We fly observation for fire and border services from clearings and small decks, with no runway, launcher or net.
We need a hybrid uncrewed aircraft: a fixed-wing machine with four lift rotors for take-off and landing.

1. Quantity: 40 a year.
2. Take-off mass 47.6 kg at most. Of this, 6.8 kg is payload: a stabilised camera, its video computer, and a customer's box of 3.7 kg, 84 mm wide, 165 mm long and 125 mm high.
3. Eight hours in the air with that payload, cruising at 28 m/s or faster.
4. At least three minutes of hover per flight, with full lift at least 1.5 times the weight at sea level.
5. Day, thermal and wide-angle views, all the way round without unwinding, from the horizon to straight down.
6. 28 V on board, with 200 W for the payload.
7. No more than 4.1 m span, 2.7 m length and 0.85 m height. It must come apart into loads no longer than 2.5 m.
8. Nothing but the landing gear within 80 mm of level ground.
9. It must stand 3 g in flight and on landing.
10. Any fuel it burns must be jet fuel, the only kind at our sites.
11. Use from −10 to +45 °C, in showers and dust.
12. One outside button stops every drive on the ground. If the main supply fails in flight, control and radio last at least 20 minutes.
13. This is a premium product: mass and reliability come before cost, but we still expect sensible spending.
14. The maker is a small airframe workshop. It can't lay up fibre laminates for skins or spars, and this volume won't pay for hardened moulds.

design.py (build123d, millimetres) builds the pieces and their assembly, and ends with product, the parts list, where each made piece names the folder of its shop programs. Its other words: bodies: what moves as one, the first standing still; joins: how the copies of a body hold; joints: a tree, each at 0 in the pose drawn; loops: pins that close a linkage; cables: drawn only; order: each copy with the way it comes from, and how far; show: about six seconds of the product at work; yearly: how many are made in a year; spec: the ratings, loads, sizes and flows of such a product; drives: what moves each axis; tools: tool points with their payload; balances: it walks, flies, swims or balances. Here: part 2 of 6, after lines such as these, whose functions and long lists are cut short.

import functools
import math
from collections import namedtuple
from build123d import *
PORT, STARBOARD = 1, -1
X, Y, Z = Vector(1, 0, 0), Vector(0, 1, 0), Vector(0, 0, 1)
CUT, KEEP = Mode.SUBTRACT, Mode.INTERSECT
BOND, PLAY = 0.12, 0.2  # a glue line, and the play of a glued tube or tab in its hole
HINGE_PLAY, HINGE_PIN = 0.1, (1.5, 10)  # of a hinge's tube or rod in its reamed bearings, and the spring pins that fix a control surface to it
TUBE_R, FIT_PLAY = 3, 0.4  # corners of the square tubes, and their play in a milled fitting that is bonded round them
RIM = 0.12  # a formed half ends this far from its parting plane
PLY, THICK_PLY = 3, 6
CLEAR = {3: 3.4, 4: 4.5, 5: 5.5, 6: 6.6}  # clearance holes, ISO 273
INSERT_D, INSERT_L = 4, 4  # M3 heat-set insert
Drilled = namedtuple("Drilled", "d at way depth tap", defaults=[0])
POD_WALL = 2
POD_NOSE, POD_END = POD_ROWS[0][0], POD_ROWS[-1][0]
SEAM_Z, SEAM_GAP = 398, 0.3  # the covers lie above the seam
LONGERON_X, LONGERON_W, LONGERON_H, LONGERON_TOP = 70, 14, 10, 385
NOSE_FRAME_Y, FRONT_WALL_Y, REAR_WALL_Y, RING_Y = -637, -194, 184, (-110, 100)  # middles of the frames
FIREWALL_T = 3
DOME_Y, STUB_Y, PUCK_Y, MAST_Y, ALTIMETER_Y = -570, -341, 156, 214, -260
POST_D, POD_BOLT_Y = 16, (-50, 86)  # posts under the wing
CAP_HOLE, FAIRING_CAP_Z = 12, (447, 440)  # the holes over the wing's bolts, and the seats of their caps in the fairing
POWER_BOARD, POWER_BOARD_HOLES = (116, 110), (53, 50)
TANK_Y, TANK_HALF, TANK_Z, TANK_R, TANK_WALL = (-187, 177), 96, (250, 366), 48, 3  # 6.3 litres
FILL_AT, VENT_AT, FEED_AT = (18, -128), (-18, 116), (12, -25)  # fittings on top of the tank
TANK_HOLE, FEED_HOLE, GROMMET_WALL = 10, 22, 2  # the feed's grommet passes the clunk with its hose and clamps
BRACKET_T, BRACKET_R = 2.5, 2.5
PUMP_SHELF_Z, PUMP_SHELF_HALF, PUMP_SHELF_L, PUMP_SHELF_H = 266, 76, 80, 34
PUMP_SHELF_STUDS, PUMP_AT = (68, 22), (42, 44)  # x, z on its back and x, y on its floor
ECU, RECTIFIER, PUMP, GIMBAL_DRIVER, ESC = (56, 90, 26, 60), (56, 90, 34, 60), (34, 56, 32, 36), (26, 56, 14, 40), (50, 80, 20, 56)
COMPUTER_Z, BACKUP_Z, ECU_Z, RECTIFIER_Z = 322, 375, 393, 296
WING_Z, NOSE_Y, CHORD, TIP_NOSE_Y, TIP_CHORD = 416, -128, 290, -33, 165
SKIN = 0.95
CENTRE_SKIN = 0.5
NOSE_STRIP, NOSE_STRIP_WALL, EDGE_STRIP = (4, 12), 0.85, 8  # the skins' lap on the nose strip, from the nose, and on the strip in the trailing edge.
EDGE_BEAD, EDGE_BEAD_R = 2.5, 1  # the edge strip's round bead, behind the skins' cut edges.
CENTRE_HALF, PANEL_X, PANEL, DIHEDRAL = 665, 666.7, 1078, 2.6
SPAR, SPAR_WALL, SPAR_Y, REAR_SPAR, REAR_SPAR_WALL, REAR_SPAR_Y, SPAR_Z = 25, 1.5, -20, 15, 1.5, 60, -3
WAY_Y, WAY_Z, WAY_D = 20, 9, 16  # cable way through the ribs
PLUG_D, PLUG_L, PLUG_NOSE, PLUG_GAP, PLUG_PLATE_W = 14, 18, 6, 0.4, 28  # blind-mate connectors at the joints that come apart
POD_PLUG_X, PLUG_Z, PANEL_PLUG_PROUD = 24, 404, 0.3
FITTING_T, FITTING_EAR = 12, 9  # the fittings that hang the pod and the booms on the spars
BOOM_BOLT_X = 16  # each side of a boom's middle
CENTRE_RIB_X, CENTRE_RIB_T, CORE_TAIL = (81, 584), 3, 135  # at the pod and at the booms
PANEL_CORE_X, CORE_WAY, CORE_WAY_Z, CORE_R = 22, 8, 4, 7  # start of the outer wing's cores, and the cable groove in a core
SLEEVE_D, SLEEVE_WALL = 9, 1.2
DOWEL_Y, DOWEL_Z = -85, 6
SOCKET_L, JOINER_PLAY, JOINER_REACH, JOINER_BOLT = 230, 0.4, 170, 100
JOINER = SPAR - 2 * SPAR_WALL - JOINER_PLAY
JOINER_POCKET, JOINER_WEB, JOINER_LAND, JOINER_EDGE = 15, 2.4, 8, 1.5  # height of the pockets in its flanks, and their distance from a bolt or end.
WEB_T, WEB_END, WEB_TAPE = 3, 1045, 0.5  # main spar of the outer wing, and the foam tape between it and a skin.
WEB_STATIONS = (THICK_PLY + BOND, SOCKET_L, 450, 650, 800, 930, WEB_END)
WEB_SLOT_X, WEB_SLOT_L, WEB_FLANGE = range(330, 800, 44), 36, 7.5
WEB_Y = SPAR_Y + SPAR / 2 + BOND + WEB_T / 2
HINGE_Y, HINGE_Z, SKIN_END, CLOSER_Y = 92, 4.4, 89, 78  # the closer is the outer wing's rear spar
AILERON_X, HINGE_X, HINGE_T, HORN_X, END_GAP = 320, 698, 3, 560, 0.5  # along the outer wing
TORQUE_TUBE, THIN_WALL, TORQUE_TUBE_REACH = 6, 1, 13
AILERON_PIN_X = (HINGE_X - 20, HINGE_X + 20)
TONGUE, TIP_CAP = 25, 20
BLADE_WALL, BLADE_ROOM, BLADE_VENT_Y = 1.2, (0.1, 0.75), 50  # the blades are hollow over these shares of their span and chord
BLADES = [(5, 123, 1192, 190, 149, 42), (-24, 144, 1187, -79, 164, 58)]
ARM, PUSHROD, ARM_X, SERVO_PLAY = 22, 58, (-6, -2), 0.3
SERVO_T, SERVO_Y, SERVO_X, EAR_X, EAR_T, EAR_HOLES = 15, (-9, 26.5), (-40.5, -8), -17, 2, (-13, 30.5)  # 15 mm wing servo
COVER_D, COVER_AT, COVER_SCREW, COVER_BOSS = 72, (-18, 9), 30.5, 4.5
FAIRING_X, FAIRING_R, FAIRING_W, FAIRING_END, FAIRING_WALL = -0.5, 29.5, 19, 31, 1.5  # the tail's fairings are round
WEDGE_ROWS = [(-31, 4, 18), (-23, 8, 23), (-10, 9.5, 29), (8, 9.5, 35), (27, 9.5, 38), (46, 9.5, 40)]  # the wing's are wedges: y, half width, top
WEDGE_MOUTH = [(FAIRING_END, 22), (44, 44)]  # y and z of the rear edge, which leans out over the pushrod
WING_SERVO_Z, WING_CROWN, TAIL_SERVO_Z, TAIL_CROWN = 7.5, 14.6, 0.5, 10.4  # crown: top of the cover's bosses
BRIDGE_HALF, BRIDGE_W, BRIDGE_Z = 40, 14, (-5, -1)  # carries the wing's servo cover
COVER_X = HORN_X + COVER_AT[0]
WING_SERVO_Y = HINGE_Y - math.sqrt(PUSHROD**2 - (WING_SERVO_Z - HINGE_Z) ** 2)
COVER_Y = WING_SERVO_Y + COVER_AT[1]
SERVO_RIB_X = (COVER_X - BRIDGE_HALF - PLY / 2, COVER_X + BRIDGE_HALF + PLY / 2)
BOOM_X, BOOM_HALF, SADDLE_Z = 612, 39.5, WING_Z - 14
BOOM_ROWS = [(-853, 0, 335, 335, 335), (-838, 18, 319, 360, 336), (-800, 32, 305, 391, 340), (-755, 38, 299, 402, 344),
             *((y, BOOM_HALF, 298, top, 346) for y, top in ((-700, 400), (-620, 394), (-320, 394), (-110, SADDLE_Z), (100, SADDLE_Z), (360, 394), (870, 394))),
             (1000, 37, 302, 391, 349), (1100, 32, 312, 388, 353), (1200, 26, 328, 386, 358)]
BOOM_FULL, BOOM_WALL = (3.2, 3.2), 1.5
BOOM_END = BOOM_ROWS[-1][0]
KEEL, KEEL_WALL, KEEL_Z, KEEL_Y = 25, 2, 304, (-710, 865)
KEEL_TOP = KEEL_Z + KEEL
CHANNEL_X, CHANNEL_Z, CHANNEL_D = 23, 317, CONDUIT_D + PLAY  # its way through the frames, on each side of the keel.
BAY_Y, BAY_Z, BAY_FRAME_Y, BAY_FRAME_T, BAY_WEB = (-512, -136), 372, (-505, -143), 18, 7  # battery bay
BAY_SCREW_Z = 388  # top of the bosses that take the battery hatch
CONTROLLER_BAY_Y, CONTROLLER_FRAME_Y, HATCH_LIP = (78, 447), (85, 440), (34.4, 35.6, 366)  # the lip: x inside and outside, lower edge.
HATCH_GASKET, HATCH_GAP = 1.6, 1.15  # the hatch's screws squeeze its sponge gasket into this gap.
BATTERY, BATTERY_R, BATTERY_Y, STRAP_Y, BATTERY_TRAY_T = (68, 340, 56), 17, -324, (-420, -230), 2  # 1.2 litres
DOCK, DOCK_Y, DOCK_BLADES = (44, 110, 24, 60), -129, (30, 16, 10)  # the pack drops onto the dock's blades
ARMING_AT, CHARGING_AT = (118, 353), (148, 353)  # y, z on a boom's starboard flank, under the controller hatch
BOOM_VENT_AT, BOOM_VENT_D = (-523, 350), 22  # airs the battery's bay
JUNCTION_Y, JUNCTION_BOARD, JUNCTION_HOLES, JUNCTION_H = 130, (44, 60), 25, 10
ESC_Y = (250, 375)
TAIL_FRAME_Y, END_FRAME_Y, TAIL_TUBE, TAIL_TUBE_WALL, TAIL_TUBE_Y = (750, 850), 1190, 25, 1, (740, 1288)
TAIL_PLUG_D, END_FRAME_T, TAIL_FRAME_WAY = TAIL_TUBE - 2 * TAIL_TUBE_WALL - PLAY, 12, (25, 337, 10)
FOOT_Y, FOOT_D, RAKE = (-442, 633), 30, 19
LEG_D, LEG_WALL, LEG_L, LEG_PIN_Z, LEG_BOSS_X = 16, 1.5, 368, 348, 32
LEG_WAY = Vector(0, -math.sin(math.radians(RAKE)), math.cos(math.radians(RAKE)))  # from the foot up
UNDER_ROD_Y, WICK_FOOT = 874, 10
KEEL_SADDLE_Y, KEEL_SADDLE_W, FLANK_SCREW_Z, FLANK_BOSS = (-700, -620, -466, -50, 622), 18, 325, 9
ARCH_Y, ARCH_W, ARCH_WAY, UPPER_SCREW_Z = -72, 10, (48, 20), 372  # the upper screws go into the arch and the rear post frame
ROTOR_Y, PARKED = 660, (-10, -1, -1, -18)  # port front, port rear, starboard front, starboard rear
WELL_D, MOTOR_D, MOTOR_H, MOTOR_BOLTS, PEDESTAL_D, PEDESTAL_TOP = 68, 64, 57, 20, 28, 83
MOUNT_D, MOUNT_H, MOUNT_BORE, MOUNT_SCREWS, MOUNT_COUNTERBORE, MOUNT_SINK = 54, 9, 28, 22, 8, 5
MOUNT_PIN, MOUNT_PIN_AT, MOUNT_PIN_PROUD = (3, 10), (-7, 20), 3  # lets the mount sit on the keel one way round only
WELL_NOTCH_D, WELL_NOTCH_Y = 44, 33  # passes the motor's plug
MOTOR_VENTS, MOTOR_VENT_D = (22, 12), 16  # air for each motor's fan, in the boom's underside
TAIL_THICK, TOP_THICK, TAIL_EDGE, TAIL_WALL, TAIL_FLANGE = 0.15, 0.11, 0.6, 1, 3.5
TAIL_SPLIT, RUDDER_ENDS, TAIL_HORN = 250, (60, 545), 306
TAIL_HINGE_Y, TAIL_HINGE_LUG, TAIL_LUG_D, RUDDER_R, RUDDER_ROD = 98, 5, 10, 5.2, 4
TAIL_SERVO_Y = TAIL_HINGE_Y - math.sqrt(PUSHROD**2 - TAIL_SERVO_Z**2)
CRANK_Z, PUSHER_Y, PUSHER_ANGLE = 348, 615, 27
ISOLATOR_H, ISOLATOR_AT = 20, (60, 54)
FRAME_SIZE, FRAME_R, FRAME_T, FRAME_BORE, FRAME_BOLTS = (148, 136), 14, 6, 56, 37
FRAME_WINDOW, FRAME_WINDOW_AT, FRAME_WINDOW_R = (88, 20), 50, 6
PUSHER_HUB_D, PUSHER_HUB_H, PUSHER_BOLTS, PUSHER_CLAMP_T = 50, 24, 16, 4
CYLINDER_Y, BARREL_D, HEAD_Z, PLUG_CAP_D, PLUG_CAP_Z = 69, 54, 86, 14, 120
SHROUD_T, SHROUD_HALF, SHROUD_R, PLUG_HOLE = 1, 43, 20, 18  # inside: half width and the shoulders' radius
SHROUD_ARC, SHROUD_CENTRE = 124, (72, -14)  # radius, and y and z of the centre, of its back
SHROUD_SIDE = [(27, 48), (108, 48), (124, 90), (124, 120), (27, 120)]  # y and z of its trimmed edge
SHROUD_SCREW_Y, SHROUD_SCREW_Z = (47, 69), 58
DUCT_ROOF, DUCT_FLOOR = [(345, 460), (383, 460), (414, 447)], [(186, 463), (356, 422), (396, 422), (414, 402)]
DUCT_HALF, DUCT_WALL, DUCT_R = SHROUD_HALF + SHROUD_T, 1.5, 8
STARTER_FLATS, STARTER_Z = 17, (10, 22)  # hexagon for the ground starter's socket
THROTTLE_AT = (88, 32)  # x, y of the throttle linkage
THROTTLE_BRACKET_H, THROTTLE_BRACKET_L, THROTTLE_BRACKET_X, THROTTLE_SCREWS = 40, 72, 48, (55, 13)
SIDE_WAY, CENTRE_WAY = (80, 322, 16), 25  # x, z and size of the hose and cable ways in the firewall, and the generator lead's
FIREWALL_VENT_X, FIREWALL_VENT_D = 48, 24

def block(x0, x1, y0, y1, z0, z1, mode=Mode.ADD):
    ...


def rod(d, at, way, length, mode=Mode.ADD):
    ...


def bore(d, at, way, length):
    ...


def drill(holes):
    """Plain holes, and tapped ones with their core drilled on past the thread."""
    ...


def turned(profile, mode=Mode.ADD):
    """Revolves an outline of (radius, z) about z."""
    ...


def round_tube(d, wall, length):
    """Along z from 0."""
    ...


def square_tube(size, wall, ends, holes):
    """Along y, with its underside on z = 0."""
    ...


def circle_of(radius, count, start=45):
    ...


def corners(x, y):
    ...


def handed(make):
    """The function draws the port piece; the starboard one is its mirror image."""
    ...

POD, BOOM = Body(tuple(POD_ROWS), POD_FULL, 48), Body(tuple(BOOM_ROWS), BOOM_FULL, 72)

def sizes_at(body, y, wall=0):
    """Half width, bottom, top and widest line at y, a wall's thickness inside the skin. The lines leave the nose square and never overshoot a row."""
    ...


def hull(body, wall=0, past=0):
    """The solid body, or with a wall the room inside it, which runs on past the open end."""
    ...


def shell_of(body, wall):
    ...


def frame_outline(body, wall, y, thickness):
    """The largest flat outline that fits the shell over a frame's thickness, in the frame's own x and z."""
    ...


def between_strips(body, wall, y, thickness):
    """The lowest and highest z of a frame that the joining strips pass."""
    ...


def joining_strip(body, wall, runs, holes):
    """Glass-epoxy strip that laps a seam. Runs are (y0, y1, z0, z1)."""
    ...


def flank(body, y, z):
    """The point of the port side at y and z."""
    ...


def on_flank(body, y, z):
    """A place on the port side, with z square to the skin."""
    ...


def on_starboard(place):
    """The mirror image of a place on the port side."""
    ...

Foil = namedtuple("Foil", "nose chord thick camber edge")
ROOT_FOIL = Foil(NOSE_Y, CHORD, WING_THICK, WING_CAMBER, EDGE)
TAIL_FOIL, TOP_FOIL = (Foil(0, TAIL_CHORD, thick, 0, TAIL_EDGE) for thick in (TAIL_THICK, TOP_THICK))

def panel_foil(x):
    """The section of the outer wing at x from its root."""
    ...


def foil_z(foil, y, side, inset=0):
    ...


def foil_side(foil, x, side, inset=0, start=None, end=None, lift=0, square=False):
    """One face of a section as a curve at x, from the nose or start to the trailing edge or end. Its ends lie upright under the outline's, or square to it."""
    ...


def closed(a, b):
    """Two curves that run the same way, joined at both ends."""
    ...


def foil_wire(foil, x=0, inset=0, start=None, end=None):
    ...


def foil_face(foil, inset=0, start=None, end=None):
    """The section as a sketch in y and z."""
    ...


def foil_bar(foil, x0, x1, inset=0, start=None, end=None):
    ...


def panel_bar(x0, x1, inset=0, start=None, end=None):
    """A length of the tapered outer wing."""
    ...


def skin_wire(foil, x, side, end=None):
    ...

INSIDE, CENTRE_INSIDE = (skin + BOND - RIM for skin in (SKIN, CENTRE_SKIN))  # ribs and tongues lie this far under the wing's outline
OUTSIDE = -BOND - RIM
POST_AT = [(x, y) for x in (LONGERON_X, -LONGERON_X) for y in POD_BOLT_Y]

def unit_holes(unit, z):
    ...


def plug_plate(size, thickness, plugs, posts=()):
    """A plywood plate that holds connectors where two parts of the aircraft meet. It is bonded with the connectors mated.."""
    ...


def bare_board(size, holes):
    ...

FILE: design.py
def make_power_board():
    """Shares the supply out over the main, essential and drive rails, fuses the branches, and makes the servo and autopilot rails and the stop signal.."""
    return bare_board(POWER_BOARD, corners(*POWER_BOARD_HOLES))


def make_junction_board():
    """Shares the wing harness out to a boom's controllers, battery and tail servo.."""
    return bare_board(JUNCTION_BOARD, [(0, JUNCTION_HOLES), (0, -JUNCTION_HOLES)])


TANK_SIZE = (2 * TANK_HALF, TANK_Y[1] - TANK_Y[0], TANK_Z[1] - TANK_Z[0])
TANK_AT = Vector(0, sum(TANK_Y) / 2, sum(TANK_Z) / 2)
TANK_HOLES = [Drilled(d, (x, y - TANK_AT.Y, TANK_SIZE[2] / 2), -Z, 12) for d, (x, y) in ((TANK_HOLE, FILL_AT), (TANK_HOLE, VENT_AT), (FEED_HOLE, FEED_AT))]


def tank_body(inset=0):
    with BuildPart() as part:
        Box(*(size - 2 * inset for size in TANK_SIZE))
        fillet(part.edges(), TANK_R - inset)
    return part.part


def make_fuel_tank():
    with BuildPart() as part:
        add(tank_body())
        add(tank_body(TANK_WALL), mode=CUT)
        drill(TANK_HOLES)
    return part.part


def angle_section(along, up):
    """A sheet bent square, its outer corner at the origin and its legs along +x and +y of the sketch."""
    with BuildSketch() as section:
        Polygon((0, 0), (along, 0), (along, BRACKET_T), (BRACKET_T, BRACKET_T), (BRACKET_T, up), (0, up), align=None)
        fillet(section.vertices().sort_by_distance((BRACKET_T, BRACKET_T, 0))[0], BRACKET_R)
        fillet(section.vertices().sort_by_distance((0, 0, 0))[0], BRACKET_R + BRACKET_T)
    return section.sketch


PUMP_SHELF_Y = REAR_WALL_Y + THICK_PLY / 2
PUMP_SCREWS = [(PUMP_AT[0], PUMP_AT[1] + y) for y in (PUMP[3] / 2, -PUMP[3] / 2)]


def make_pump_shelf():
    """Carries the fuel pump and the belly mast.."""
    with BuildPart() as part:
        with BuildSketch(Plane.YZ):
            add(angle_section(PUMP_SHELF_L, PUMP_SHELF_H))
        extrude(amount=PUMP_SHELF_HALF, both=True)
        for side in (PORT, STARBOARD):
            bore(CLEAR[4], (side * PUMP_SHELF_STUDS[0], 0, PUMP_SHELF_STUDS[1]), Y, BRACKET_T)
        for x, y in PUMP_SCREWS:
            bore(CLEAR[4], (x, y, 0), Z, BRACKET_T)
        bore(CLEAR[6], (0, MAST_Y - PUMP_SHELF_Y, 0), Z, BRACKET_T)
    return part.part


ISOLATORS_AT = [(x, CRANK_Z + z) for x, z in corners(*ISOLATOR_AT)]
FIREWALL_SCREWS = [(x, LONGERON_TOP - LONGERON_H / 2) for x in (LONGERON_X, -LONGERON_X)]


def make_firewall():
    """The pusher draws the pod's warm air out through its vents."""
    holes = [*unit_holes(ECU, ECU_Z), *unit_holes(RECTIFIER, RECTIFIER_Z), *((x, z, CLEAR[6]) for x, z in ISOLATORS_AT),
             *((x, z, CLEAR[4]) for x, z in FIREWALL_SCREWS), (0, CRANK_Z, CENTRE_WAY), *((side * SIDE_WAY[0], *SIDE_WAY[1:]) for side in (PORT, STARBOARD)),
             *((side * FIREWALL_VENT_X, CRANK_Z, FIREWALL_VENT_D) for side in (PORT, STARBOARD))]
    with BuildPart() as part:
        with BuildSketch(Plane.XZ):
            add(frame_outline(POD, POD_WALL, POD_END - FIREWALL_T / 2, FIREWALL_T))
            with Locations((0, DUCT_FLOOR[1][1] - SEAM_GAP)):
                Rectangle(2 * (DUCT_HALF + SEAM_GAP), 60, align=(Align.CENTER, Align.MIN), mode=CUT)
            for x, z, d in holes:
                with Locations((x, z)):
                    Circle(d / 2, mode=CUT)
        extrude(amount=FIREWALL_T / 2, both=True)
    return part.part


POST_TOP = WING_Z + SPAR_Z
PLUG_FOOT = PLUG_Z - PLUG_GAP / 2 - PLUG_L
POD_POST_L, BOOM_POST_L = POST_TOP - LONGERON_TOP, POST_TOP - PLUG_FOOT


def post_profile(length):
    return [(POST_D / 2 - 0.5, length), (POST_D / 2, length - 0.5), (POST_D / 2, 0.5), (POST_D / 2 - 0.5, 0)]


def post(length, hole):
    with BuildPart() as part:
        turned([(0, length), *post_profile(length), (0, 0)])
        bore(hole, (0, 0, 0), Z, length)
    return part.part


def make_pod_post():
    """A pillar between a longeron and a wing fitting, tapped M6 right through.."""
    return post(POD_POST_L, 6)


def make_boom_post():
    """A pillar between a post frame and a wing spar, round the bolt.."""
    return post(BOOM_POST_L, CLEAR[6])


# ---------------------------------------------------------------- Engine installation

FRAME_BOLT_AT = circle_of(FRAME_BOLTS, 4)
THROTTLE_SCREW_AT = [(THROTTLE_SCREWS[0], z) for z in (THROTTLE_SCREWS[1], -THROTTLE_SCREWS[1])]


def make_engine_frame():
    """Lies between the isolators and the engine, whose pilot it takes.."""
    with BuildPart() as part:
        with BuildSketch():
            RectangleRounded(*FRAME_SIZE, FRAME_R)
            Circle(FRAME_BORE / 2, mode=CUT)
            with GridLocations(0, 2 * FRAME_WINDOW_AT, 1, 2):
                RectangleRounded(*FRAME_WINDOW, FRAME_WINDOW_R, mode=CUT)
        extrude(amount=FRAME_T)
        chamfer(part.faces().sort_by(Axis.Z)[-1].edges(), 0.4)
        for d, places in ((CLEAR[6], corners(*ISOLATOR_AT)), (CLEAR[5], FRAME_BOLT_AT), (4, THROTTLE_SCREW_AT)):
            with Locations(*places):
                Hole(d / 2)
    return part.part


THROTTLE_PLATE_X = THROTTLE_AT[0] + EAR_X  # the face that the servo's ears lie on
THROTTLE_BRACKET_HOLES = [Drilled(1.75, (THROTTLE_PLATE_X, THROTTLE_AT[1] + y, 0), -X, BRACKET_T + 1) for y in EAR_HOLES]


def make_throttle_bracket():
    with BuildPart() as part:
        with BuildSketch(Plane((THROTTLE_PLATE_X, 0, 0), x_dir=(-1, 0, 0), z_dir=(0, 0, -1))):
            add(angle_section(THROTTLE_PLATE_X - THROTTLE_BRACKET_X, THROTTLE_BRACKET_L))
        extrude(amount=THROTTLE_BRACKET_H / 2, both=True)
        with Locations((THROTTLE_PLATE_X, THROTTLE_AT[1] + sum(SERVO_Y) / 2, 0)):
            Box(3 * BRACKET_T, SERVO_Y[1] - SERVO_Y[0] + 2 * SERVO_PLAY, SERVO_T + 2 * SERVO_PLAY, mode=CUT)
        drill(THROTTLE_BRACKET_HOLES)
        for x, z in THROTTLE_SCREW_AT:
            bore(CLEAR[4], (x, 0, z), Y, BRACKET_T)
    return part.part


SHROUD_TOP = SHROUD_CENTRE[1] + SHROUD_ARC
SHROUD_SCREW_AT = [(side * SHROUD_HALF, y, SHROUD_SCREW_Z) for side in (PORT, STARBOARD) for y in SHROUD_SCREW_Y]

SHROUD_HOLES = [Drilled(PLUG_HOLE, (0, CYLINDER_Y, SHROUD_TOP + SHROUD_T), -Z, 5), *(Drilled(CLEAR[4], (x, y, z), (X * x).normalized(), SHROUD_T) for x, y, z in SHROUD_SCREW_AT)]


def shroud_form(wall=0):
    """A disc with a round rim, over which the shroud is pressed."""
    with BuildPart() as part:
        with BuildSketch(Plane.YZ):
            with Locations(SHROUD_CENTRE):
                Circle(SHROUD_ARC + wall)
        extrude(amount=SHROUD_HALF + wall, both=True)
        fillet(part.edges().filter_by(GeomType.CIRCLE), SHROUD_R + wall)
    return part.part


def make_cooling_shroud():
    """A humped hood with round shoulders, which keeps the air on the cylinder's fins and falls away toward the propeller."""
    with BuildPart() as part:
        add(shroud_form(SHROUD_T))
        add(shroud_form(), mode=CUT)
        with BuildSketch(Plane.YZ) as side:
            Polygon(*SHROUD_SIDE, align=None)
            fillet(side.vertices().group_by(Axis.Y)[0], 8)
        extrude(amount=2 * SHROUD_HALF, both=True, mode=KEEP)
        drill(SHROUD_HOLES)
    return part.part


PUSHER_CLAMP = [(8, STARTER_Z[1]), (11, STARTER_Z[1] - 3), (11, PUSHER_CLAMP_T), (PUSHER_HUB_D / 2 - 2.5, PUSHER_CLAMP_T), (PUSHER_HUB_D / 2 - 2, PUSHER_CLAMP_T - 0.5), (PUSHER_HUB_D / 2 - 2, 0)]
PUSHER_CLAMP_HOLES = [Drilled(CLEAR[5], (x, y, PUSHER_CLAMP_T), -Z, 7) for x, y in circle_of(PUSHER_BOLTS, 4)]


def make_pusher_clamp():
    """Clamp plate with a hexagon above its screws, which the ground starter's socket drives through a freewheel."""
    with BuildPart() as part:
        turned([(0, PUSHER_CLAMP[0][1]), *PUSHER_CLAMP, (0, 0)])
        with BuildSketch(Plane.XY.offset(STARTER_Z[0])):
            Circle(PUSHER_HUB_D / 2)
            RegularPolygon(STARTER_FLATS / 2, 6, major_radius=False, mode=CUT)
        extrude(amount=STARTER_Z[1] - STARTER_Z[0], mode=CUT)
        drill(PUSHER_CLAMP_HOLES)
    return part.part


# ---------------------------------------------------------------- Centre wing

BOLT_X, PLUG_X = [side * (BOOM_X + x) for side in (PORT, STARBOARD) for x in (-BOOM_BOLT_X, BOOM_BOLT_X)], (POD_PLUG_X, -POD_PLUG_X, BOOM_X, -BOOM_X)
WING_BOLT_AT = [*POST_AT, *((x, y) for x in BOLT_X for y in (SPAR_Y, REAR_SPAR_Y))]
UPPER_SKIN_HOLES = [Drilled(CAP_HOLE, (x, y, 34), -Z, 24) for x, y in WING_BOLT_AT]
LOWER_SKIN_HOLES = [*(Drilled(POST_D + 1, (x, y, -18), Z, 18) for x, y in WING_BOLT_AT), *(Drilled(WAY_D, (x, WAY_Y, -18), Z, 18) for x in PLUG_X)]


# The skins and the strips in both edges close a torsion box of 6700 N m2, which the centre ribs tie to the spars at the pod and at each boom.
# That is 12 000 N m/rad at a boom: it rocks at 9 Hz or more, and a full yaw command twists it 0.4 degrees.
def centre_skin_side(side, inset, x=0):
    return foil_side(ROOT_FOIL, x, side, inset - RIM, NOSE_Y + NOSE_STRIP[0], NOSE_Y + CHORD - EDGE_BEAD, square=True)


def make_centre_skin(side):
    """The upper (1) or lower (-1) skin."""
    with BuildPart() as part:
        extrude(Face(closed(*(centre_skin_side(side, inset, -CENTRE_HALF) for inset in (0, CENTRE_SKIN)))), 2 * CENTRE_HALF, dir=X)
        drill(UPPER_SKIN_HOLES if side > 0 else LOWER_SKIN_HOLES)
    return part.part


NOSE_STRIP_END = NOSE_Y + NOSE_STRIP[1]


def make_nose_strip():
    """The centre wing's leading edge, rebated for both skins.."""
    with BuildPart() as part:
        with BuildSketch(Plane.YZ):
            add(foil_face(ROOT_FOIL, CENTRE_INSIDE, end=NOSE_STRIP_END))
            for side in (1, -1):
                cap = (foil_side(ROOT_FOIL, 0, side, inset, end=NOSE_Y + NOSE_STRIP[0] - 2 * BOND, square=True) for inset in (-RIM, CENTRE_INSIDE + NOSE_STRIP_WALL / 2))
                add(Plane.YZ.to_local_coords(Face(closed(*cap))))
            add(foil_face(ROOT_FOIL, CENTRE_INSIDE + NOSE_STRIP_WALL, end=NOSE_STRIP_END + 1), mode=CUT)
        extrude(amount=CENTRE_HALF, both=True)
    return part.part


# The edge strip's steps: distance from the trailing edge, and depth under the wing's outline.
EDGE_STRIP_STEPS = [(EDGE_STRIP, CENTRE_INSIDE), (EDGE_BEAD - 2 * BOND, CENTRE_INSIDE), (EDGE_BEAD - 2 * BOND, -RIM), (0, -RIM)]
EDGE_STRIP_OUTLINE = [(NOSE_Y + CHORD - back, foil_z(ROOT_FOIL, NOSE_Y + CHORD - back, side, inset)) for side in (1, -1) for back, inset in EDGE_STRIP_STEPS[::side]]


def make_edge_strip():
    """A wedge between the centre wing's skins, with a round bead that covers their cut edges.."""
    with BuildPart() as part:
        with BuildSketch(Plane.YZ) as section:
            Polygon(*EDGE_STRIP_OUTLINE[::-1], align=None)
            fillet(section.vertices().group_by(Axis.X)[-1], EDGE_BEAD_R)
        extrude(amount=CENTRE_HALF, both=True)
    return part.part


MAIN_SPAR_HOLES = [hole for x in BOLT_X for hole in (Drilled(CLEAR[6], (0, x, SPAR), -Z, SPAR + 3), Drilled(11, (0, x, SPAR), -Z, 7))]
REAR_SPAR_HOLES = [hole for x in BOLT_X for hole in (Drilled(CLEAR[6], (0, x, REAR_SPAR), -Z, REAR_SPAR + 3), Drilled(SLEEVE_D + 0.1, (0, x, REAR_SPAR), -Z, 7))]


def make_main_spar():
    """Drawn tube, unbroken from boom to boom. With the skins it sees 25 MPa for each g at the pod, and alone 82, where the alloy yields at 500.
    The bolts' heads pass its upper wall and clamp the joiner on its lower one, so that nothing squeezes the tube.."""
    return square_tube(SPAR, SPAR_WALL, (-CENTRE_HALF, CENTRE_HALF), MAIN_SPAR_HOLES)


def make_rear_spar():
    return square_tube(REAR_SPAR, REAR_SPAR_WALL, (-CENTRE_HALF, CENTRE_HALF), REAR_SPAR_HOLES)


REAR_SLEEVE_L = REAR_SPAR - REAR_SPAR_WALL


def make_spar_sleeve():
    """Drops through the rear spar's upper wall onto its lower one, so that a bolt can't crush it.."""
    return round_tube(SLEEVE_D, SLEEVE_WALL, REAR_SLEEVE_L)


def tube_window(at, size):
    with Locations(at):
        RectangleRounded(size + FIT_PLAY, size + FIT_PLAY, TUBE_R + FIT_PLAY / 2, mode=CUT)


FITTING_OUTLINE = [(-60, SPAR_Z), (-40, SPAR_Z), (-35, -8), (-3, -8), (72, -5.4), (76, SPAR_Z), (96, SPAR_Z),
                   (96, FITTING_EAR), (78, FITTING_EAR), (71, 16.5), (-4, 26), (-37, 26), (-41, FITTING_EAR), (-60, FITTING_EAR)]
FITTING_HOLES = [Drilled(CLEAR[6], (0, y, FITTING_EAR), -Z, FITTING_EAR - SPAR_Z + 3) for y in POD_BOLT_Y]


def make_wing_fitting():
    """Bonded round both spars. The pod is bolted to its ears, so that the spars have no hole where they bend most.."""
    with BuildPart() as part:
        with BuildSketch(Plane.YZ) as outline:
            Polygon(*FITTING_OUTLINE, align=None)
            fillet(outline.vertices(), TUBE_R + FIT_PLAY / 2)
            for y, size in ((SPAR_Y, SPAR), (REAR_SPAR_Y, REAR_SPAR)):
                tube_window((y, SPAR_Z + size / 2), size)
            with Locations((WAY_Y + 2, WAY_Z - 2)):
                SlotOverall(44, WAY_D, mode=CUT)
        extrude(amount=FITTING_T / 2, both=True)
        drill(FITTING_HOLES)
    return part.part


def rib(outline, thickness, windows, holes):
    """Windows are (y0, y1, z0, z1), holes (y, z, d).."""
    with BuildPart() as part:
        with BuildSketch(Plane.YZ):
            add(outline)
            for y0, y1, z0, z1 in windows:
                with Locations(((y0 + y1) / 2, (z0 + z1) / 2)):
                    Rectangle(y1 - y0 + PLAY, z1 - z0 + PLAY, mode=CUT)
            for y, z, d in holes:
                with Locations((y, z)):
                    Circle(d / 2, mode=CUT)
        extrude(amount=thickness / 2, both=True)
    return part.part


SPAR_WINDOW, REAR_SPAR_WINDOW = ((y - size / 2, y + size / 2, SPAR_Z, SPAR_Z + size) for y, size in ((SPAR_Y, SPAR), (REAR_SPAR_Y, REAR_SPAR)))


def centre_section(end):
    """The room in the centre wing from inside its nose strip to end."""
    with BuildSketch(mode=Mode.PRIVATE) as outline:
        add(foil_face(ROOT_FOIL, CENTRE_INSIDE, NOSE_STRIP_END + PLAY, end))
        add(foil_face(ROOT_FOIL, CENTRE_INSIDE + NOSE_STRIP_WALL + PLAY, end=NOSE_STRIP_END + 1))
    return outline.sketch


def make_centre_rib():
    """Passes the spars' torque to the skins."""
    holes = [(WAY_Y, WAY_Z, WAY_D), (-108, 3, 16), (-83, 6, 24), (-53, 8, 28), (2, 9, 10), (41, 8, 14), (82, 6, 16), (102, 5, 12)]
    return rib(centre_section(CORE_TAIL), CENTRE_RIB_T, [SPAR_WINDOW, REAR_SPAR_WINDOW], holes)


def make_end_rib():
    return rib(centre_section(NOSE_Y + CHORD - EDGE_STRIP - PLAY), THICK_PLY, [SPAR_WINDOW, REAR_SPAR_WINDOW], [(WAY_Y, WAY_Z, PLUG_D + PLAY), (DOWEL_Y, DOWEL_Z, 8.8)])


BETWEEN_SPARS = (SPAR_WINDOW[1] + BOND, REAR_SPAR_WINDOW[0] - BOND)
WING_PLATE_Y = sum(BETWEEN_SPARS) / 2


def make_wing_plug_plate():
    return plug_plate((PLUG_PLATE_W, BETWEEN_SPARS[1] - BETWEEN_SPARS[0]), PLY, [(0, WAY_Y - WING_PLATE_Y)])


# The cores are rigid closed-cell foam of 30 kg/m3, bonded to both skins and to the spars. They keep the skins from buckling, and back the outer wing's seam at the nose.
CORE_INSIDE, CENTRE_CORE_X, CENTRE_CORE_L = INSIDE + 0.05, sum(CENTRE_RIB_X) / 2, CENTRE_RIB_X[1] - CENTRE_RIB_X[0] - CENTRE_RIB_T - 2 * BOND
CENTRE_CORES = {"nose": (NOSE_STRIP_END + PLAY, SPAR_WINDOW[0] - BOND), "middle": BETWEEN_SPARS, "rear": (REAR_SPAR_WINDOW[1] + BOND, CORE_TAIL)}  # front and rear


def cable_groove(x0, x1):
    block(x0, x1, WAY_Y - CORE_WAY / 2, WAY_Y + CORE_WAY / 2, CORE_WAY_Z, 40, CUT)


def make_centre_core(name):
    with BuildPart() as part:
        add(foil_bar(ROOT_FOIL, -CENTRE_CORE_L / 2, CENTRE_CORE_L / 2, CENTRE_INSIDE + 0.05, *CENTRE_CORES[name]))
        if name == "middle":
            cable_groove(-CENTRE_CORE_L, CENTRE_CORE_L)
    return part.part


# ---------------------------------------------------------------- Outer wings

OUTER_SKIN_HOLES = [Drilled(COVER_D + 0.5, (COVER_X, COVER_Y, 30), -Z, 24), Drilled(CAP_HOLE, (JOINER_BOLT, SPAR_Y, 34), -Z, 20)]


@handed
def make_outer_upper_skin():
    with BuildPart() as part:
        add(Solid.make_loft([skin_wire(panel_foil(x), x, 1, SKIN_END) for x in (0, PANEL)], ruled=True))
        drill(OUTER_SKIN_HOLES)
    return part.part


@handed
def make_outer_lower_skin():
    with BuildPart() as part:
        add(Solid.make_loft([skin_wire(panel_foil(x), x, -1, SKIN_END) for x in (0, PANEL)], ruled=True))
    return part.part


SOCKET_HOLES = [Drilled(CLEAR[6], (0, JOINER_BOLT, SPAR), -Z, 6)]


def make_joiner_socket():
    return square_tube(SPAR, SPAR_WALL, (0, SOCKET_L), SOCKET_HOLES)


WEB_FRONT, WEB_REAR, RIB_END = WEB_Y - WEB_T / 2 - BOND, WEB_Y + WEB_T / 2 + BOND, CLOSER_Y - PLY / 2 - 0.1


def spar_edge(x, y, thickness, side, inset=INSIDE):
    """The upper (1) or lower (-1) edge of a spar that fills the outer wing's depth at y."""
    return side * min(side * foil_z(panel_foil(x), y + face * thickness / 2, side, inset) for face in (-1, 1))


def spar_outline(stations, y, thickness, inset=INSIDE):
    """A spar runs along its own y."""
    with BuildSketch(mode=Mode.PRIVATE) as outline:
        Polygon(*((x, spar_edge(x, y, thickness, side, inset)) for side in (-1, 1) for x in stations[::-side]), align=None)
    return outline.sketch


def make_spar_tape(side):
    """Bonds the upper (1) or lower (-1) skin to the outer spar's edge, and lets it move 1 mm at each end with the temperature.."""
    with BuildPart() as part:
        with BuildSketch(Plane.YZ):
            Polygon(*((x, spar_edge(x, WEB_Y, WEB_T, side, inset)) for inset, way in ((INSIDE + WEB_TAPE, side), (INSIDE, -side)) for x in WEB_STATIONS[::way]), align=None)
        extrude(amount=WEB_T / 2, both=True)
    return part.part


def make_outer_spar():
    """The lift reaches it through the cores, whose glue to its flanks is elastic."""
    inset = INSIDE + WEB_TAPE
    with BuildPart() as part:
        with BuildSketch(Plane.YZ):
            add(spar_outline(WEB_STATIONS, WEB_Y, WEB_T, inset))
            for x in WEB_SLOT_X:
                low, high = (spar_edge(x, WEB_Y, WEB_T, side, inset) for side in (-1, 1))
                with Locations((x, (low + high) / 2)):
                    SlotOverall(WEB_SLOT_L, int(high - low - 2 * WEB_FLANGE), mode=CUT)
        extrude(amount=WEB_T / 2, both=True)
    return part.part


def make_closing_spar():
    """Closes the wing ahead of the aileron and takes its middle hinge.."""
    with BuildPart() as part:
        with BuildSketch(Plane.YZ):
            add(spar_outline((0, WEB_END), CLOSER_Y, PLY))
            with Locations((HINGE_X, HINGE_Z)):
                Rectangle(HINGE_T + PLAY, 6 + PLAY, mode=CUT)
        extrude(amount=PLY / 2, both=True)
    return part.part


def make_root_rib():
    return rib(foil_face(panel_foil(THICK_PLY), INSIDE, end=RIB_END), THICK_PLY, [SPAR_WINDOW], [(WAY_Y, WAY_Z, PLUG_D + PLAY), (DOWEL_Y, DOWEL_Z, 8.1)])


def make_servo_rib(x):
    """Lies between the spars, on one side of the servo's bay."""
    return rib(foil_face(panel_foil(x + PLY / 2), INSIDE, WEB_REAR, RIB_END), PLY, [(COVER_Y - 4, COVER_Y + 4, 2, 8)], [(WAY_Y, 7, 12)])


PANEL_CORES = {"nose": (PANEL_CORE_X, WEB_END, None, WEB_FRONT), "inner": (PANEL_CORE_X, SERVO_RIB_X[0] - PLY / 2 - BOND, WEB_REAR, RIB_END),
               "outer": (SERVO_RIB_X[1] + PLY / 2 + BOND, WEB_END, WEB_REAR, RIB_END)}  # inner and outer end, front and rear


def core_plan(name):
    """A core of the outer wing as seen from above. The nose core leaves room for the joiner's socket."""
    x0, x1, y0, y1 = PANEL_CORES[name]
    with BuildSketch(mode=Mode.PRIVATE) as outline:
        Polygon(*((x, panel_foil(x).nose - 2 if y0 is None else y0) for x in (x0, x1)), (x1, y1), (x0, y1), align=None)
        if name == "nose":
            with Locations((0, SPAR_WINDOW[0] - BOND)):
                RectangleRounded(2 * (SOCKET_L + CORE_R), 2 * SPAR, CORE_R, align=(Align.CENTER, Align.MIN), mode=CUT)
    return outline.sketch


def panel_core(name):
    with BuildPart() as part:
        add(panel_bar(0, PANEL, CORE_INSIDE, end=SKIN_END))
        extrude(core_plan(name), 40, both=True, mode=KEEP)
        if name == "inner":
            cable_groove(0, PANEL)
    return part.part


@handed
def make_nose_core():
    return panel_core("nose")


@handed
def make_inner_core():
    return panel_core("inner")


@handed
def make_outer_core():
    return panel_core("outer")


def on_panel(x, z):
    """A point of the outer wing, as the distance from the wing joint and the height over the chord plane."""
    c, s = math.cos(math.radians(DIHEDRAL)), math.sin(math.radians(DIHEDRAL))
    return x * c - z * s, x * s + z * c


# The joiner's inner half lies on the main spar's floor, and its outer half under the socket's ceiling.
SPAR_FLOOR, SPAR_CEILING = SPAR_Z + SPAR_WALL, SPAR_Z + SPAR - SPAR_WALL
JOINER_TOP, JOINER_KINK, JOINER_LEAD = SPAR_FLOOR + JOINER, -JOINER_PLAY / math.tan(math.radians(DIHEDRAL)), 2
JOINER_OUTLINE = [(-JOINER_REACH, SPAR_FLOOR), (JOINER_KINK, SPAR_FLOOR), on_panel(JOINER_REACH, SPAR_CEILING - JOINER), on_panel(JOINER_REACH, SPAR_CEILING),
                  (JOINER_KINK - JOINER * math.tan(math.radians(DIHEDRAL / 2)), JOINER_TOP), (-JOINER_REACH, JOINER_TOP)]
PANEL_DOWN = Vector(0, math.sin(math.radians(DIHEDRAL)), -math.cos(math.radians(DIHEDRAL)))
JOINER_BOLT_X = [x - PANEL_X for x in BOLT_X[:2]]
JOINER_HOLES = [*(Drilled(CLEAR[6], (0, x, JOINER_TOP), -Z, JOINER + 3) for x in JOINER_BOLT_X),
                Drilled(6, (0, *on_panel(JOINER_BOLT, SPAR_CEILING)), PANEL_DOWN, JOINER + 4, JOINER + 2)]


def joiner_outline():
    with BuildSketch(mode=Mode.PRIVATE) as outline:
        Polygon(*JOINER_OUTLINE, align=None)
        chamfer(outline.vertices().filter_by(lambda v: abs(v.X) > JOINER_REACH / 2), JOINER_LEAD)
    return outline.sketch


def joiner_pockets():
    """Slots along the joiner's middle, between its ends, its bolts and its kink."""
    with BuildSketch(mode=Mode.PRIVATE) as pockets:
        for lands, z, angle in (((-JOINER_REACH, JOINER_BOLT_X[0]), SPAR_FLOOR + JOINER / 2, 0), ((JOINER_BOLT_X[1], 0), SPAR_FLOOR + JOINER / 2, 0),
                                ((-JOINER_LAND, JOINER_BOLT), SPAR_CEILING - JOINER / 2, DIHEDRAL), ((JOINER_BOLT, JOINER_REACH), SPAR_CEILING - JOINER / 2, DIHEDRAL)):
            with Locations(Rot(0, 0, angle) * Pos(sum(lands) / 2, z)):
                SlotOverall(lands[1] - lands[0] - 2 * JOINER_LAND, JOINER_POCKET)
    return pockets.sketch


def make_wing_joiner():
    """An I-section with the dihedral's kink, solid at its bolts, meant to bend at 6 g before the wing breaks.."""
    with BuildPart() as part:
        extrude(Plane.YZ * joiner_outline(), JOINER / 2, both=True)
        chamfer(part.faces().filter_by(Plane.YZ).edges(), JOINER_EDGE)
        for side in (PORT, STARBOARD):
            extrude(Plane.YZ.offset(side * JOINER_WEB / 2) * joiner_pockets(), JOINER, dir=X * side, mode=CUT)
        drill(JOINER_HOLES)
    return part.part


def make_servo_bridge():
    """Spans two ribs and takes the screws of the servo cover.."""
    top = WING_SERVO_Z + WING_CROWN - COVER_BOSS
    with BuildPart() as part:
        block(-BRIDGE_HALF, BRIDGE_HALF, -BRIDGE_W / 2, BRIDGE_W / 2, BRIDGE_Z[0], top - 2)
        block(0.5 - BRIDGE_HALF - PLY, BRIDGE_HALF + PLY - 0.5, -4, 4, 2, 8)
        for x in (COVER_SCREW, -COVER_SCREW):
            rod(9, (x, 0, top - 2), Z, 2)
            bore(INSERT_D, (x, 0, top), -Z, INSERT_L + 2)
        block(6 - COVER_SCREW, COVER_SCREW - 6, -BRIDGE_W, BRIDGE_W, BRIDGE_Z[1], top, CUT)
    return part.part


AILERON_BORE = TORQUE_TUBE + HINGE_PLAY
BRACKET_BEARING = [Drilled(AILERON_BORE, (-HINGE_T / 2, 0, 0), X, HINGE_T + 4)]
INNER_BEARING = [Drilled(AILERON_BORE, (AILERON_X, HINGE_Y, HINGE_Z), -X, TORQUE_TUBE_REACH + 3)]
OUTER_BEARING = [Drilled(AILERON_BORE, (PANEL, HINGE_Y, HINGE_Z), X, 2 * TIP_CAP)]  # right through, so that the tube comes out at the tip


def make_hinge_bracket():
    """The aileron's middle hinge; its tab is bonded in the closing spar."""
    spar = CLOSER_Y + PLY / 2 - HINGE_Y
    with BuildPart() as part:
        block(-12, 12, spar + 0.1, spar + 2, -5.5, 5.5)
        block(-HINGE_T / 2, HINGE_T / 2, spar - PLY, spar + 1, -3, 3)
        block(-HINGE_T / 2, HINGE_T / 2, spar + 1, 0, -5.5, 5.5)
        rod(11, (-HINGE_T / 2, 0, 0), X, HINGE_T)
        drill(BRACKET_BEARING)
    return part.part


def flap_wire(x, radius, tail, edge):
    """A control surface's section about its hinge: a round nose and two flanks to the trailing edge at tail."""
    points = []
    for side in (1, -1):
        end = Vector(tail[0], tail[1] + side * edge)
        turn = math.atan2(end.Y, end.X) + side * math.acos(radius / end.length)
        points.append((Vector(x, radius * math.cos(turn), radius * math.sin(turn)), Vector(x, end.X, end.Y)))
    (top, top_end), (bottom, bottom_end) = points
    return Wire([Edge.make_three_point_arc(top, (x, -radius, 0), bottom), Edge.make_line(bottom, bottom_end), Edge.make_line(bottom_end, top_end), Edge.make_line(top_end, top)])


def flap_room(x, radius, tail, edge, start):
    """The hollow behind a control surface's tube."""
    half = lambda y: radius + (edge - radius) * y / tail[0] - TAIL_WALL
    end = tail[0] * (radius - TAIL_WALL - 0.8) / (radius - edge)
    return Wire.make_polygon([(x, y, tail[1] * y / tail[0] + side * half(y)) for y, side in ((start, 1), (start, -1), (end, -1), (end, 1))])


def aileron_sizes(x):
    foil = panel_foil(x)
    radius = min(abs(foil_z(foil, SKIN_END, side, SKIN) - HINGE_Z) for side in (1, -1)) - 0.6
    return radius, (foil.nose + foil.chord - HINGE_Y, -HINGE_Z), 0.8


def horn(x):
    """A horn beside the pushrod's plane at x, its foot set back to clear the fixed skin, with a hole for its insert."""
    with BuildSketch(Plane.YZ.offset(x + ARM_X[1])) as outline:
        Polygon((2, 4.2), (16, 3), (4.5, ARM + 1), (-4.2, ARM - 1.8), (2, 12), align=None)
        with Locations((0, ARM)):
            Circle(4.6)
            Circle(INSERT_D / 2, mode=CUT)
    extrude(outline.sketch, -6, dir=X)


def hinge_way(x0, x1, d, pin_x):
    """The way for a surface's tube or rod, open to the hollow behind it so that the powder comes out, and the hole for its pin."""
    bore(d + 1.5 * PLAY, (x0, 0, 0), X, x1 - x0)
    block(x0, x1, 0, d / 2 + 2, -1, 1, CUT)
    bore(HINGE_PIN[0], (pin_x, 0, -12), Z, 24)


def aileron_half(x0, x1, with_horn):
    with BuildPart() as part:
        add(Solid.make_loft([flap_wire(x, *aileron_sizes(x)) for x in (x0, x1)], ruled=True))
        if with_horn:
            horn(HORN_X)
        add(Solid.make_loft([flap_room(x, *aileron_sizes(x), TORQUE_TUBE / 2 + 1.5) for x in (x0, x1)], ruled=True), mode=CUT)
        hinge_way(x0, x1, TORQUE_TUBE, AILERON_PIN_X[0 if with_horn else 1])
    return part.part


@handed
def make_inner_aileron():
    return aileron_half(AILERON_X + 2 * END_GAP, HINGE_X - HINGE_T / 2 - END_GAP, True)


@handed
def make_outer_aileron():
    return aileron_half(HINGE_X + HINGE_T / 2 + END_GAP, PANEL - 2 * END_GAP, False)


TORQUE_TUBE_L = PANEL - AILERON_X + 2 * TORQUE_TUBE_REACH
TORQUE_TUBE_HOLES = [Drilled(HINGE_PIN[0], (0, TORQUE_TUBE / 2, x - AILERON_X + TORQUE_TUBE_REACH), -Y, TORQUE_TUBE + 2) for x in AILERON_PIN_X]


def make_torque_tube():
    """Hinge pin and backbone of an aileron.."""
    with BuildPart() as part:
        add(round_tube(TORQUE_TUBE, THIN_WALL, TORQUE_TUBE_L))
        drill(TORQUE_TUBE_HOLES)
    return part.part


@handed
def make_trailing_edge():
    """The fixed part inboard of the aileron, with a tongue between the skins and the aileron's inner bearing."""
    with BuildPart() as part:
        add(panel_bar(0, AILERON_X, -RIM, start=SKIN_END + BOND))
        add(panel_bar(0, AILERON_X, INSIDE, start=CLOSER_Y + PLY / 2 + 0.1, end=SKIN_END + 3))
        add(panel_bar(-1, AILERON_X - TORQUE_TUBE_REACH - 6, INSIDE + TAIL_WALL, start=CLOSER_Y + PLY / 2 + TAIL_WALL + 0.1, end=HINGE_Y + 7), mode=CUT)
        add(panel_bar(-1, AILERON_X + 1, TAIL_WALL - RIM, start=HINGE_Y + 5, end=HINGE_Y + 50), mode=CUT)
        drill(INNER_BEARING)
    return part.part


def blade_room(ends, share, length):
    """The hollow of a blade at a share of its length."""
    foil = Foil(*(a + (b - a) * share for a, b in zip(*ends)))
    return foil_wire(foil, share * length, BLADE_WALL, *(foil.nose + s * foil.chord for s in BLADE_ROOM))


@handed
def make_winglet():
    """Split tip: a cap with a long upper and a short lower blade, a tongue and the aileron's outer bearing."""
    root, blades = Vector(PANEL + TIP_CAP / 2, 0, 3), []
    for nose, chord, x, z, tip_nose, tip_chord in BLADES:
        span, ends = Vector(x, 0, z) - root, (Foil(nose, chord, 0.08, 0, 0.6), Foil(tip_nose, tip_chord, 0.09, 0, 0.6))
        blades.append((Plane(root, x_dir=span, z_dir=span.cross(Y)), span.length, ends))
    with BuildPart() as part:
        add(panel_bar(PANEL + BOND, PANEL + TIP_CAP, -RIM))
        add(panel_bar(PANEL - TONGUE, PANEL + 1, INSIDE, end=RIB_END))
        for place, length, ends in blades:
            add(place * Solid.make_loft([foil_wire(ends[0]), foil_wire(ends[1], length)], ruled=True))
        for place, length, ends in blades:
            add(place * Solid.make_loft([blade_room(ends, share, length) for share in BLADE_ROOM], ruled=True), mode=CUT)
            bore(4, root + Y * BLADE_VENT_Y, place.x_dir, BLADE_ROOM[0] * length + 2)  # lets the powder out
        bore(6, root + Y * BLADE_VENT_Y + X * 2, -X, TIP_CAP)
        add(panel_bar(PANEL - TONGUE - 1, PANEL + 4, INSIDE + 1.5, start=TIP_NOSE_Y + 4, end=RIB_END - 2), mode=CUT)
        drill(OUTER_BEARING)
    return part.part


COVER_SCREW_AT = [(COVER_AT[0] + x, COVER_AT[1]) for x in (COVER_SCREW, -COVER_SCREW)]


def round_fairing(wall=0):
    """With a wall, the room inside it, which is open aft."""
    end = FAIRING_END + wall
    with BuildPart() as part:
        with BuildSketch(Plane.YZ.offset(FAIRING_X)):
            Circle(FAIRING_R - wall)
            Rectangle(end, 2 * (FAIRING_R - wall), align=(Align.MIN, Align.CENTER))
        extrude(amount=FAIRING_W / 2 - wall, both=True)
        fillet([e for e in part.edges() if abs(e.center().X - FAIRING_X) > 1 and e.center().Y < end - 1], 5 - wall)
    return part.part


def wedge_fairing(wall=0):
    """Rises from a narrow nose to a tall mouth. With a wall, the room inside it, which is open aft."""
    with BuildPart() as part:
        for y, half, top in WEDGE_ROWS:
            with BuildSketch(Plane.XZ.offset(-y)):
                with Locations((FAIRING_X, top - wall)):
                    RectangleRounded(2 * (half - wall), 60, 0.8 * half - wall, align=(Align.CENTER, Align.MAX))
        loft()
        if not wall:
            with BuildSketch(Plane.YZ):
                Polygon((FAIRING_END, -50), (60, -50), (60, WEDGE_MOUTH[1][1]), *WEDGE_MOUTH[::-1], align=None)
            extrude(amount=FAIRING_W, both=True, mode=CUT)
    return part.part

def servo_cover(surface, crown, fairing):
    """A round lid, flush in the skin, with a fairing over the arm and two lugs for the servo. surface(inset) is the wing or tail round it."""
    with BuildPart() as part:
        add(fairing())
        block(-50, 50, -50, 50, 0, 50, KEEP)
        add(surface(OUTSIDE - 0.2), mode=CUT)
        with BuildPart() as lid:
            rod(COVER_D, (*COVER_AT, 0), Z, 30)
            add(surface(SKIN - 0.2), mode=CUT)
            for y0, y1 in ((EAR_HOLES[0] - 3.7, SERVO_Y[0] - SERVO_PLAY), (SERVO_Y[1] + SERVO_PLAY, EAR_HOLES[1] + 3.7)):
                block(EAR_X - 8, EAR_X, y0, y1, -4.5, 30)
            add(surface(OUTSIDE - 0.3), mode=KEEP)
        for x, y in COVER_SCREW_AT:
            rod(8, (x, y, crown - COVER_BOSS), Z, COVER_BOSS)
            bore(CLEAR[3], (x, y, 0), Z, 30)
            bore(6.5, (x, y, crown), Z, 5)
        with BuildPart(mode=CUT):
            add(fairing(FAIRING_WALL))
            block(-50, 50, SERVO_Y[0] - 8, 50, 0, 50, KEEP)
        block(-2.6, 2.6, 0, 50, 0, 20, CUT)
        block(0, 20, FAIRING_END, 50, 0, 20, CUT)
        for y in EAR_HOLES:
            bore(1.7, (EAR_X, y, 0), -X, 8)
    return part.part


WING_LINK = Pos(HORN_X, WING_SERVO_Y, WING_SERVO_Z)
TAIL_LINK = Pos(-TAIL_HORN, TAIL_SERVO_Y, TAIL_SERVO_Z)


@handed
def make_wing_servo_cover():
    return servo_cover(lambda inset: WING_LINK.inverse() * panel_bar(COVER_X - 60, COVER_X + 60, inset, end=HINGE_Y + 20), WING_CROWN, wedge_fairing)


@handed
def make_tail_servo_cover():
    return servo_cover(lambda inset: TAIL_LINK.inverse() * foil_bar(TAIL_FOIL, -TAIL_HORN - 80, -TAIL_HORN + 40, inset, end=TAIL_HINGE_Y + 10), TAIL_CROWN, round_fairing)


# ---------------------------------------------------------------- Booms

def on_leg(foot_y, z):
    """The point of a leg's axis at height z."""
    return Vector(0, foot_y, FOOT_D / 2) + LEG_WAY * ((z - FOOT_D / 2) / LEG_WAY.Z)


ARMING_PLACE, CHARGING_PLACE = (on_starboard(on_flank(BOOM, *spot)) for spot in (ARMING_AT, CHARGING_AT))
VENT_PLACES = {PORT: on_flank(BOOM, *BOOM_VENT_AT), STARBOARD: on_starboard(on_flank(BOOM, *BOOM_VENT_AT))}
MOUNT_SCREW_Y = [y + s * MOUNT_SCREWS for y in (-ROTOR_Y, ROTOR_Y) for s in (-1, 1)]
UNIT_SCREW_Y = [y + s * unit[3] / 2 for y, unit in ((DOCK_Y, DOCK), *((y, ESC) for y in ESC_Y)) for s in (-1, 1)]
BOOM_BOTTOM = sizes_at(BOOM, 0)[1]
JUNCTION_SCREW_Y = [JUNCTION_Y + y for y in (JUNCTION_HOLES, -JUNCTION_HOLES)]
FLANK_SCREW_AT = [*((y, FLANK_SCREW_Z) for y in (*KEEL_SADDLE_Y[2:], *(on_leg(y, LEG_PIN_Z).Y for y in FOOT_Y))), (ARCH_Y, UPPER_SCREW_Z), (REAR_SPAR_Y, UPPER_SCREW_Z)]
PILOT_HOLE, PILOT_DEPTH = 2.2, 10  # for a 2.9 mm tapping screw


def flank_screw_place(side, y, z):
    """On a boom's parallel middle, with z square to the skin."""
    port = Plane(flank(BOOM, 0, z) + Y * y, z_dir=on_flank(BOOM, 0, z).z_dir)
    return port if side == PORT else on_starboard(port)


def boom_holes(side):
    fittings = [(BOOM_VENT_D + 0.2, VENT_PLACES[side], 12), *((3.2, flank_screw_place(side, *spot), 6) for spot in FLANK_SCREW_AT),
                *((14.2, place, 9) for place in (ARMING_PLACE, CHARGING_PLACE) if side == STARBOARD)]
    return [*(Drilled(d, (0, way * y, 406), -Z, 34) for d, y in ((WELL_D, ROTOR_Y), (WELL_NOTCH_D, ROTOR_Y - WELL_NOTCH_Y)) for way in (-1, 1)),
            *(Drilled(POST_D + 1, (side * BOOM_BOLT_X, y, SADDLE_Z + 4), -Z, 16) for y in (SPAR_Y, REAR_SPAR_Y)), Drilled(WAY_D, (0, WAY_Y, SADDLE_Z + 4), -Z, 12),
            *(Drilled(MOTOR_VENT_D, (side * MOTOR_VENTS[0], y + s * MOTOR_VENTS[1], BOOM_BOTTOM - 2), Z, 18) for y in (-ROTOR_Y, ROTOR_Y) for s in (-1, 1)),
            *(Drilled(d, (0, y, BOOM_BOTTOM - 2), Z, 8) for d, stations in ((11, MOUNT_SCREW_Y), (9, UNIT_SCREW_Y)) for y in stations),
            *(Drilled(LEG_D + 1, on_leg(y, BOOM_BOTTOM - 6), LEG_WAY, 17) for y in FOOT_Y),
            *(Drilled(12, on_leg(y, LEG_PIN_Z) + X * side * 42, X * -side, 8) for y in FOOT_Y),
            *(Drilled(d, place.origin + place.z_dir * 3, -place.z_dir, depth) for d, place, depth in fittings),
            Drilled(WICK_FOOT + 0.1, (0, UNDER_ROD_Y, BOOM_BOTTOM - 2), Z, 7)]


BAY_R = 9  # corners of a bay's opening


def bay_opening(ends, gap=0):
    """A bay's opening as seen from the side, open at the top."""
    with BuildSketch(Plane.YZ) as outline:
        with Locations((sum(ends) / 2, BAY_Z + 50)):
            RectangleRounded(ends[1] - ends[0] - 2 * gap, 100 - 2 * gap, BAY_R - gap)
    return outline.sketch


def make_boom_half(side):
    """Both halves are bonded to the frames and to the joining strips, into a closed tube. The battery and the controllers are reached by their hatches."""
    with BuildPart() as part:
        add(shell_of(BOOM, BOOM_WALL))
        block(side * RIM, side * 60, BOOM_ROWS[0][0] - 5, BOOM_END + 5, 280, 440, KEEP)
        for ends in (BAY_Y, CONTROLLER_BAY_Y):
            extrude(bay_opening(ends), 60, both=True, mode=CUT)
        drill(boom_holes(side))
    return part.part


WELL_ENDS = (ROTOR_Y + WELL_D / 2 + 2, ROTOR_Y - WELL_NOTCH_Y - WELL_NOTCH_D / 2 - 2)  # the strips stop short of a well: away from the wing, and toward it
BOOM_STRIP_END, BOOM_MIDDLE = END_FRAME_Y - END_FRAME_T / 2 - 1, (280, BOOM_ROWS[0][4], 420)
BOOM_STRIPS = {"Keel": [(BOOM_ROWS[0][0], BOOM_STRIP_END, *BOOM_MIDDLE[:2]), (BOOM_ROWS[0][0], -WELL_ENDS[0], *BOOM_MIDDLE[1:])],
               **{name: [(*ends, *BOOM_MIDDLE[1:])] for name, ends in (("Front top", (-WELL_ENDS[1], BAY_Y[0] - 2)), ("Seat", (BAY_Y[1] + 2, CONTROLLER_BAY_Y[0] - 2)),
                                                                      ("Rear top", (CONTROLLER_BAY_Y[1] + 2, WELL_ENDS[1])), ("Tail", (WELL_ENDS[0], BOOM_STRIP_END)))}}


def make_boom_strip(name):
    """The keel strip runs on round the nose, up to the front motor's well."""
    return joining_strip(BOOM, BOOM_WALL, BOOM_STRIPS[name], boom_holes(PORT) + boom_holes(STARBOARD))


def boom_hatch(ends, frames, straps=()):
    """Its lips lie behind the seams, and leave room for straps."""
    with BuildPart() as part:
        for y in frames:
            rod(11, (0, y, BAY_SCREW_Z), Z, 40)
        for side in (PORT, STARBOARD):
            block(side * HATCH_LIP[0], side * HATCH_LIP[1], frames[0] + BAY_FRAME_T, frames[1] - BAY_FRAME_T, HATCH_LIP[2], 400)
        for y in straps:
            block(-50, 50, y - 12, y + 12, HATCH_LIP[2], 400, CUT)
        add(hull(BOOM, BOOM_WALL / 2, 1), mode=KEEP)
        with BuildPart():
            add(shell_of(BOOM, BOOM_WALL))
            extrude(bay_opening(ends, HATCH_GAP), 60, both=True, mode=KEEP)
        for y in frames:
            bore(CLEAR[3], (0, y, BAY_SCREW_Z), Z, 4)
            bore(6.5, (0, y, BAY_SCREW_Z + 4), Z, 40)
    return part.part


def make_battery_hatch():
    return boom_hatch(BAY_Y, BAY_FRAME_Y, STRAP_Y)


def make_controller_hatch():
    return boom_hatch(CONTROLLER_BAY_Y, CONTROLLER_FRAME_Y)


KEEL_SCREWS = [(d, head_room, y) for d, head_room, stations in ((5, 10.5, MOUNT_SCREW_Y), (4, 8.5, UNIT_SCREW_Y), (3, 6.5, JUNCTION_SCREW_Y))
               for y in stations]
KEEL_CEILING = KEEL_TOP - KEEL_WALL  # the screws' heads pass the lower wall and bear here
KEEL_HOLES = [*(hole for d, head_room, y in KEEL_SCREWS for hole in (Drilled(CLEAR[d], (0, y, KEEL), -Z, 6), Drilled(head_room, (0, y, 0), Z, 8))),
              *(Drilled(18.5, (0, on_leg(y, KEEL_TOP - KEEL_WALL / 2).Y, KEEL), -Z, 10) for y in FOOT_Y),
              *(Drilled(18.5, (0, on_leg(y, KEEL_Z + KEEL_WALL / 2).Y, 0), Z, 10) for y in FOOT_Y)]


def keel_holes(side):
    """The holes for the mounts' pins make a keel handed, so that its motors can only lean outward."""
    return [*KEEL_HOLES, *(Drilled(MOUNT_PIN[0] + PLAY, (side * MOUNT_PIN_AT[0], y + side * MOUNT_PIN_AT[1], KEEL), -Z, 6) for y in (-ROTOR_Y, ROTOR_Y))]


def make_keel(side):
    return square_tube(KEEL, KEEL_WALL, KEEL_Y, keel_holes(side))


FRAME_FOOT, FRAME_HEAD = between_strips(BOOM, BOOM_WALL, TAIL_FRAME_Y[0], THICK_PLY)  # on the boom's parallel part


def keel_window(length):
    """With the ways beside it, and the flat for the joining strip under it."""
    block(-(KEEL + PLAY) / 2, (KEEL + PLAY) / 2, -length, length, KEEL_Z - PLAY / 2, KEEL_TOP + PLAY / 2, CUT)
    for x in (CHANNEL_X, -CHANNEL_X):
        bore(CHANNEL_D, (x, -length, CHANNEL_Z), Y, 2 * length)
    block(-50, 50, -length, length, 290, FRAME_FOOT, CUT)
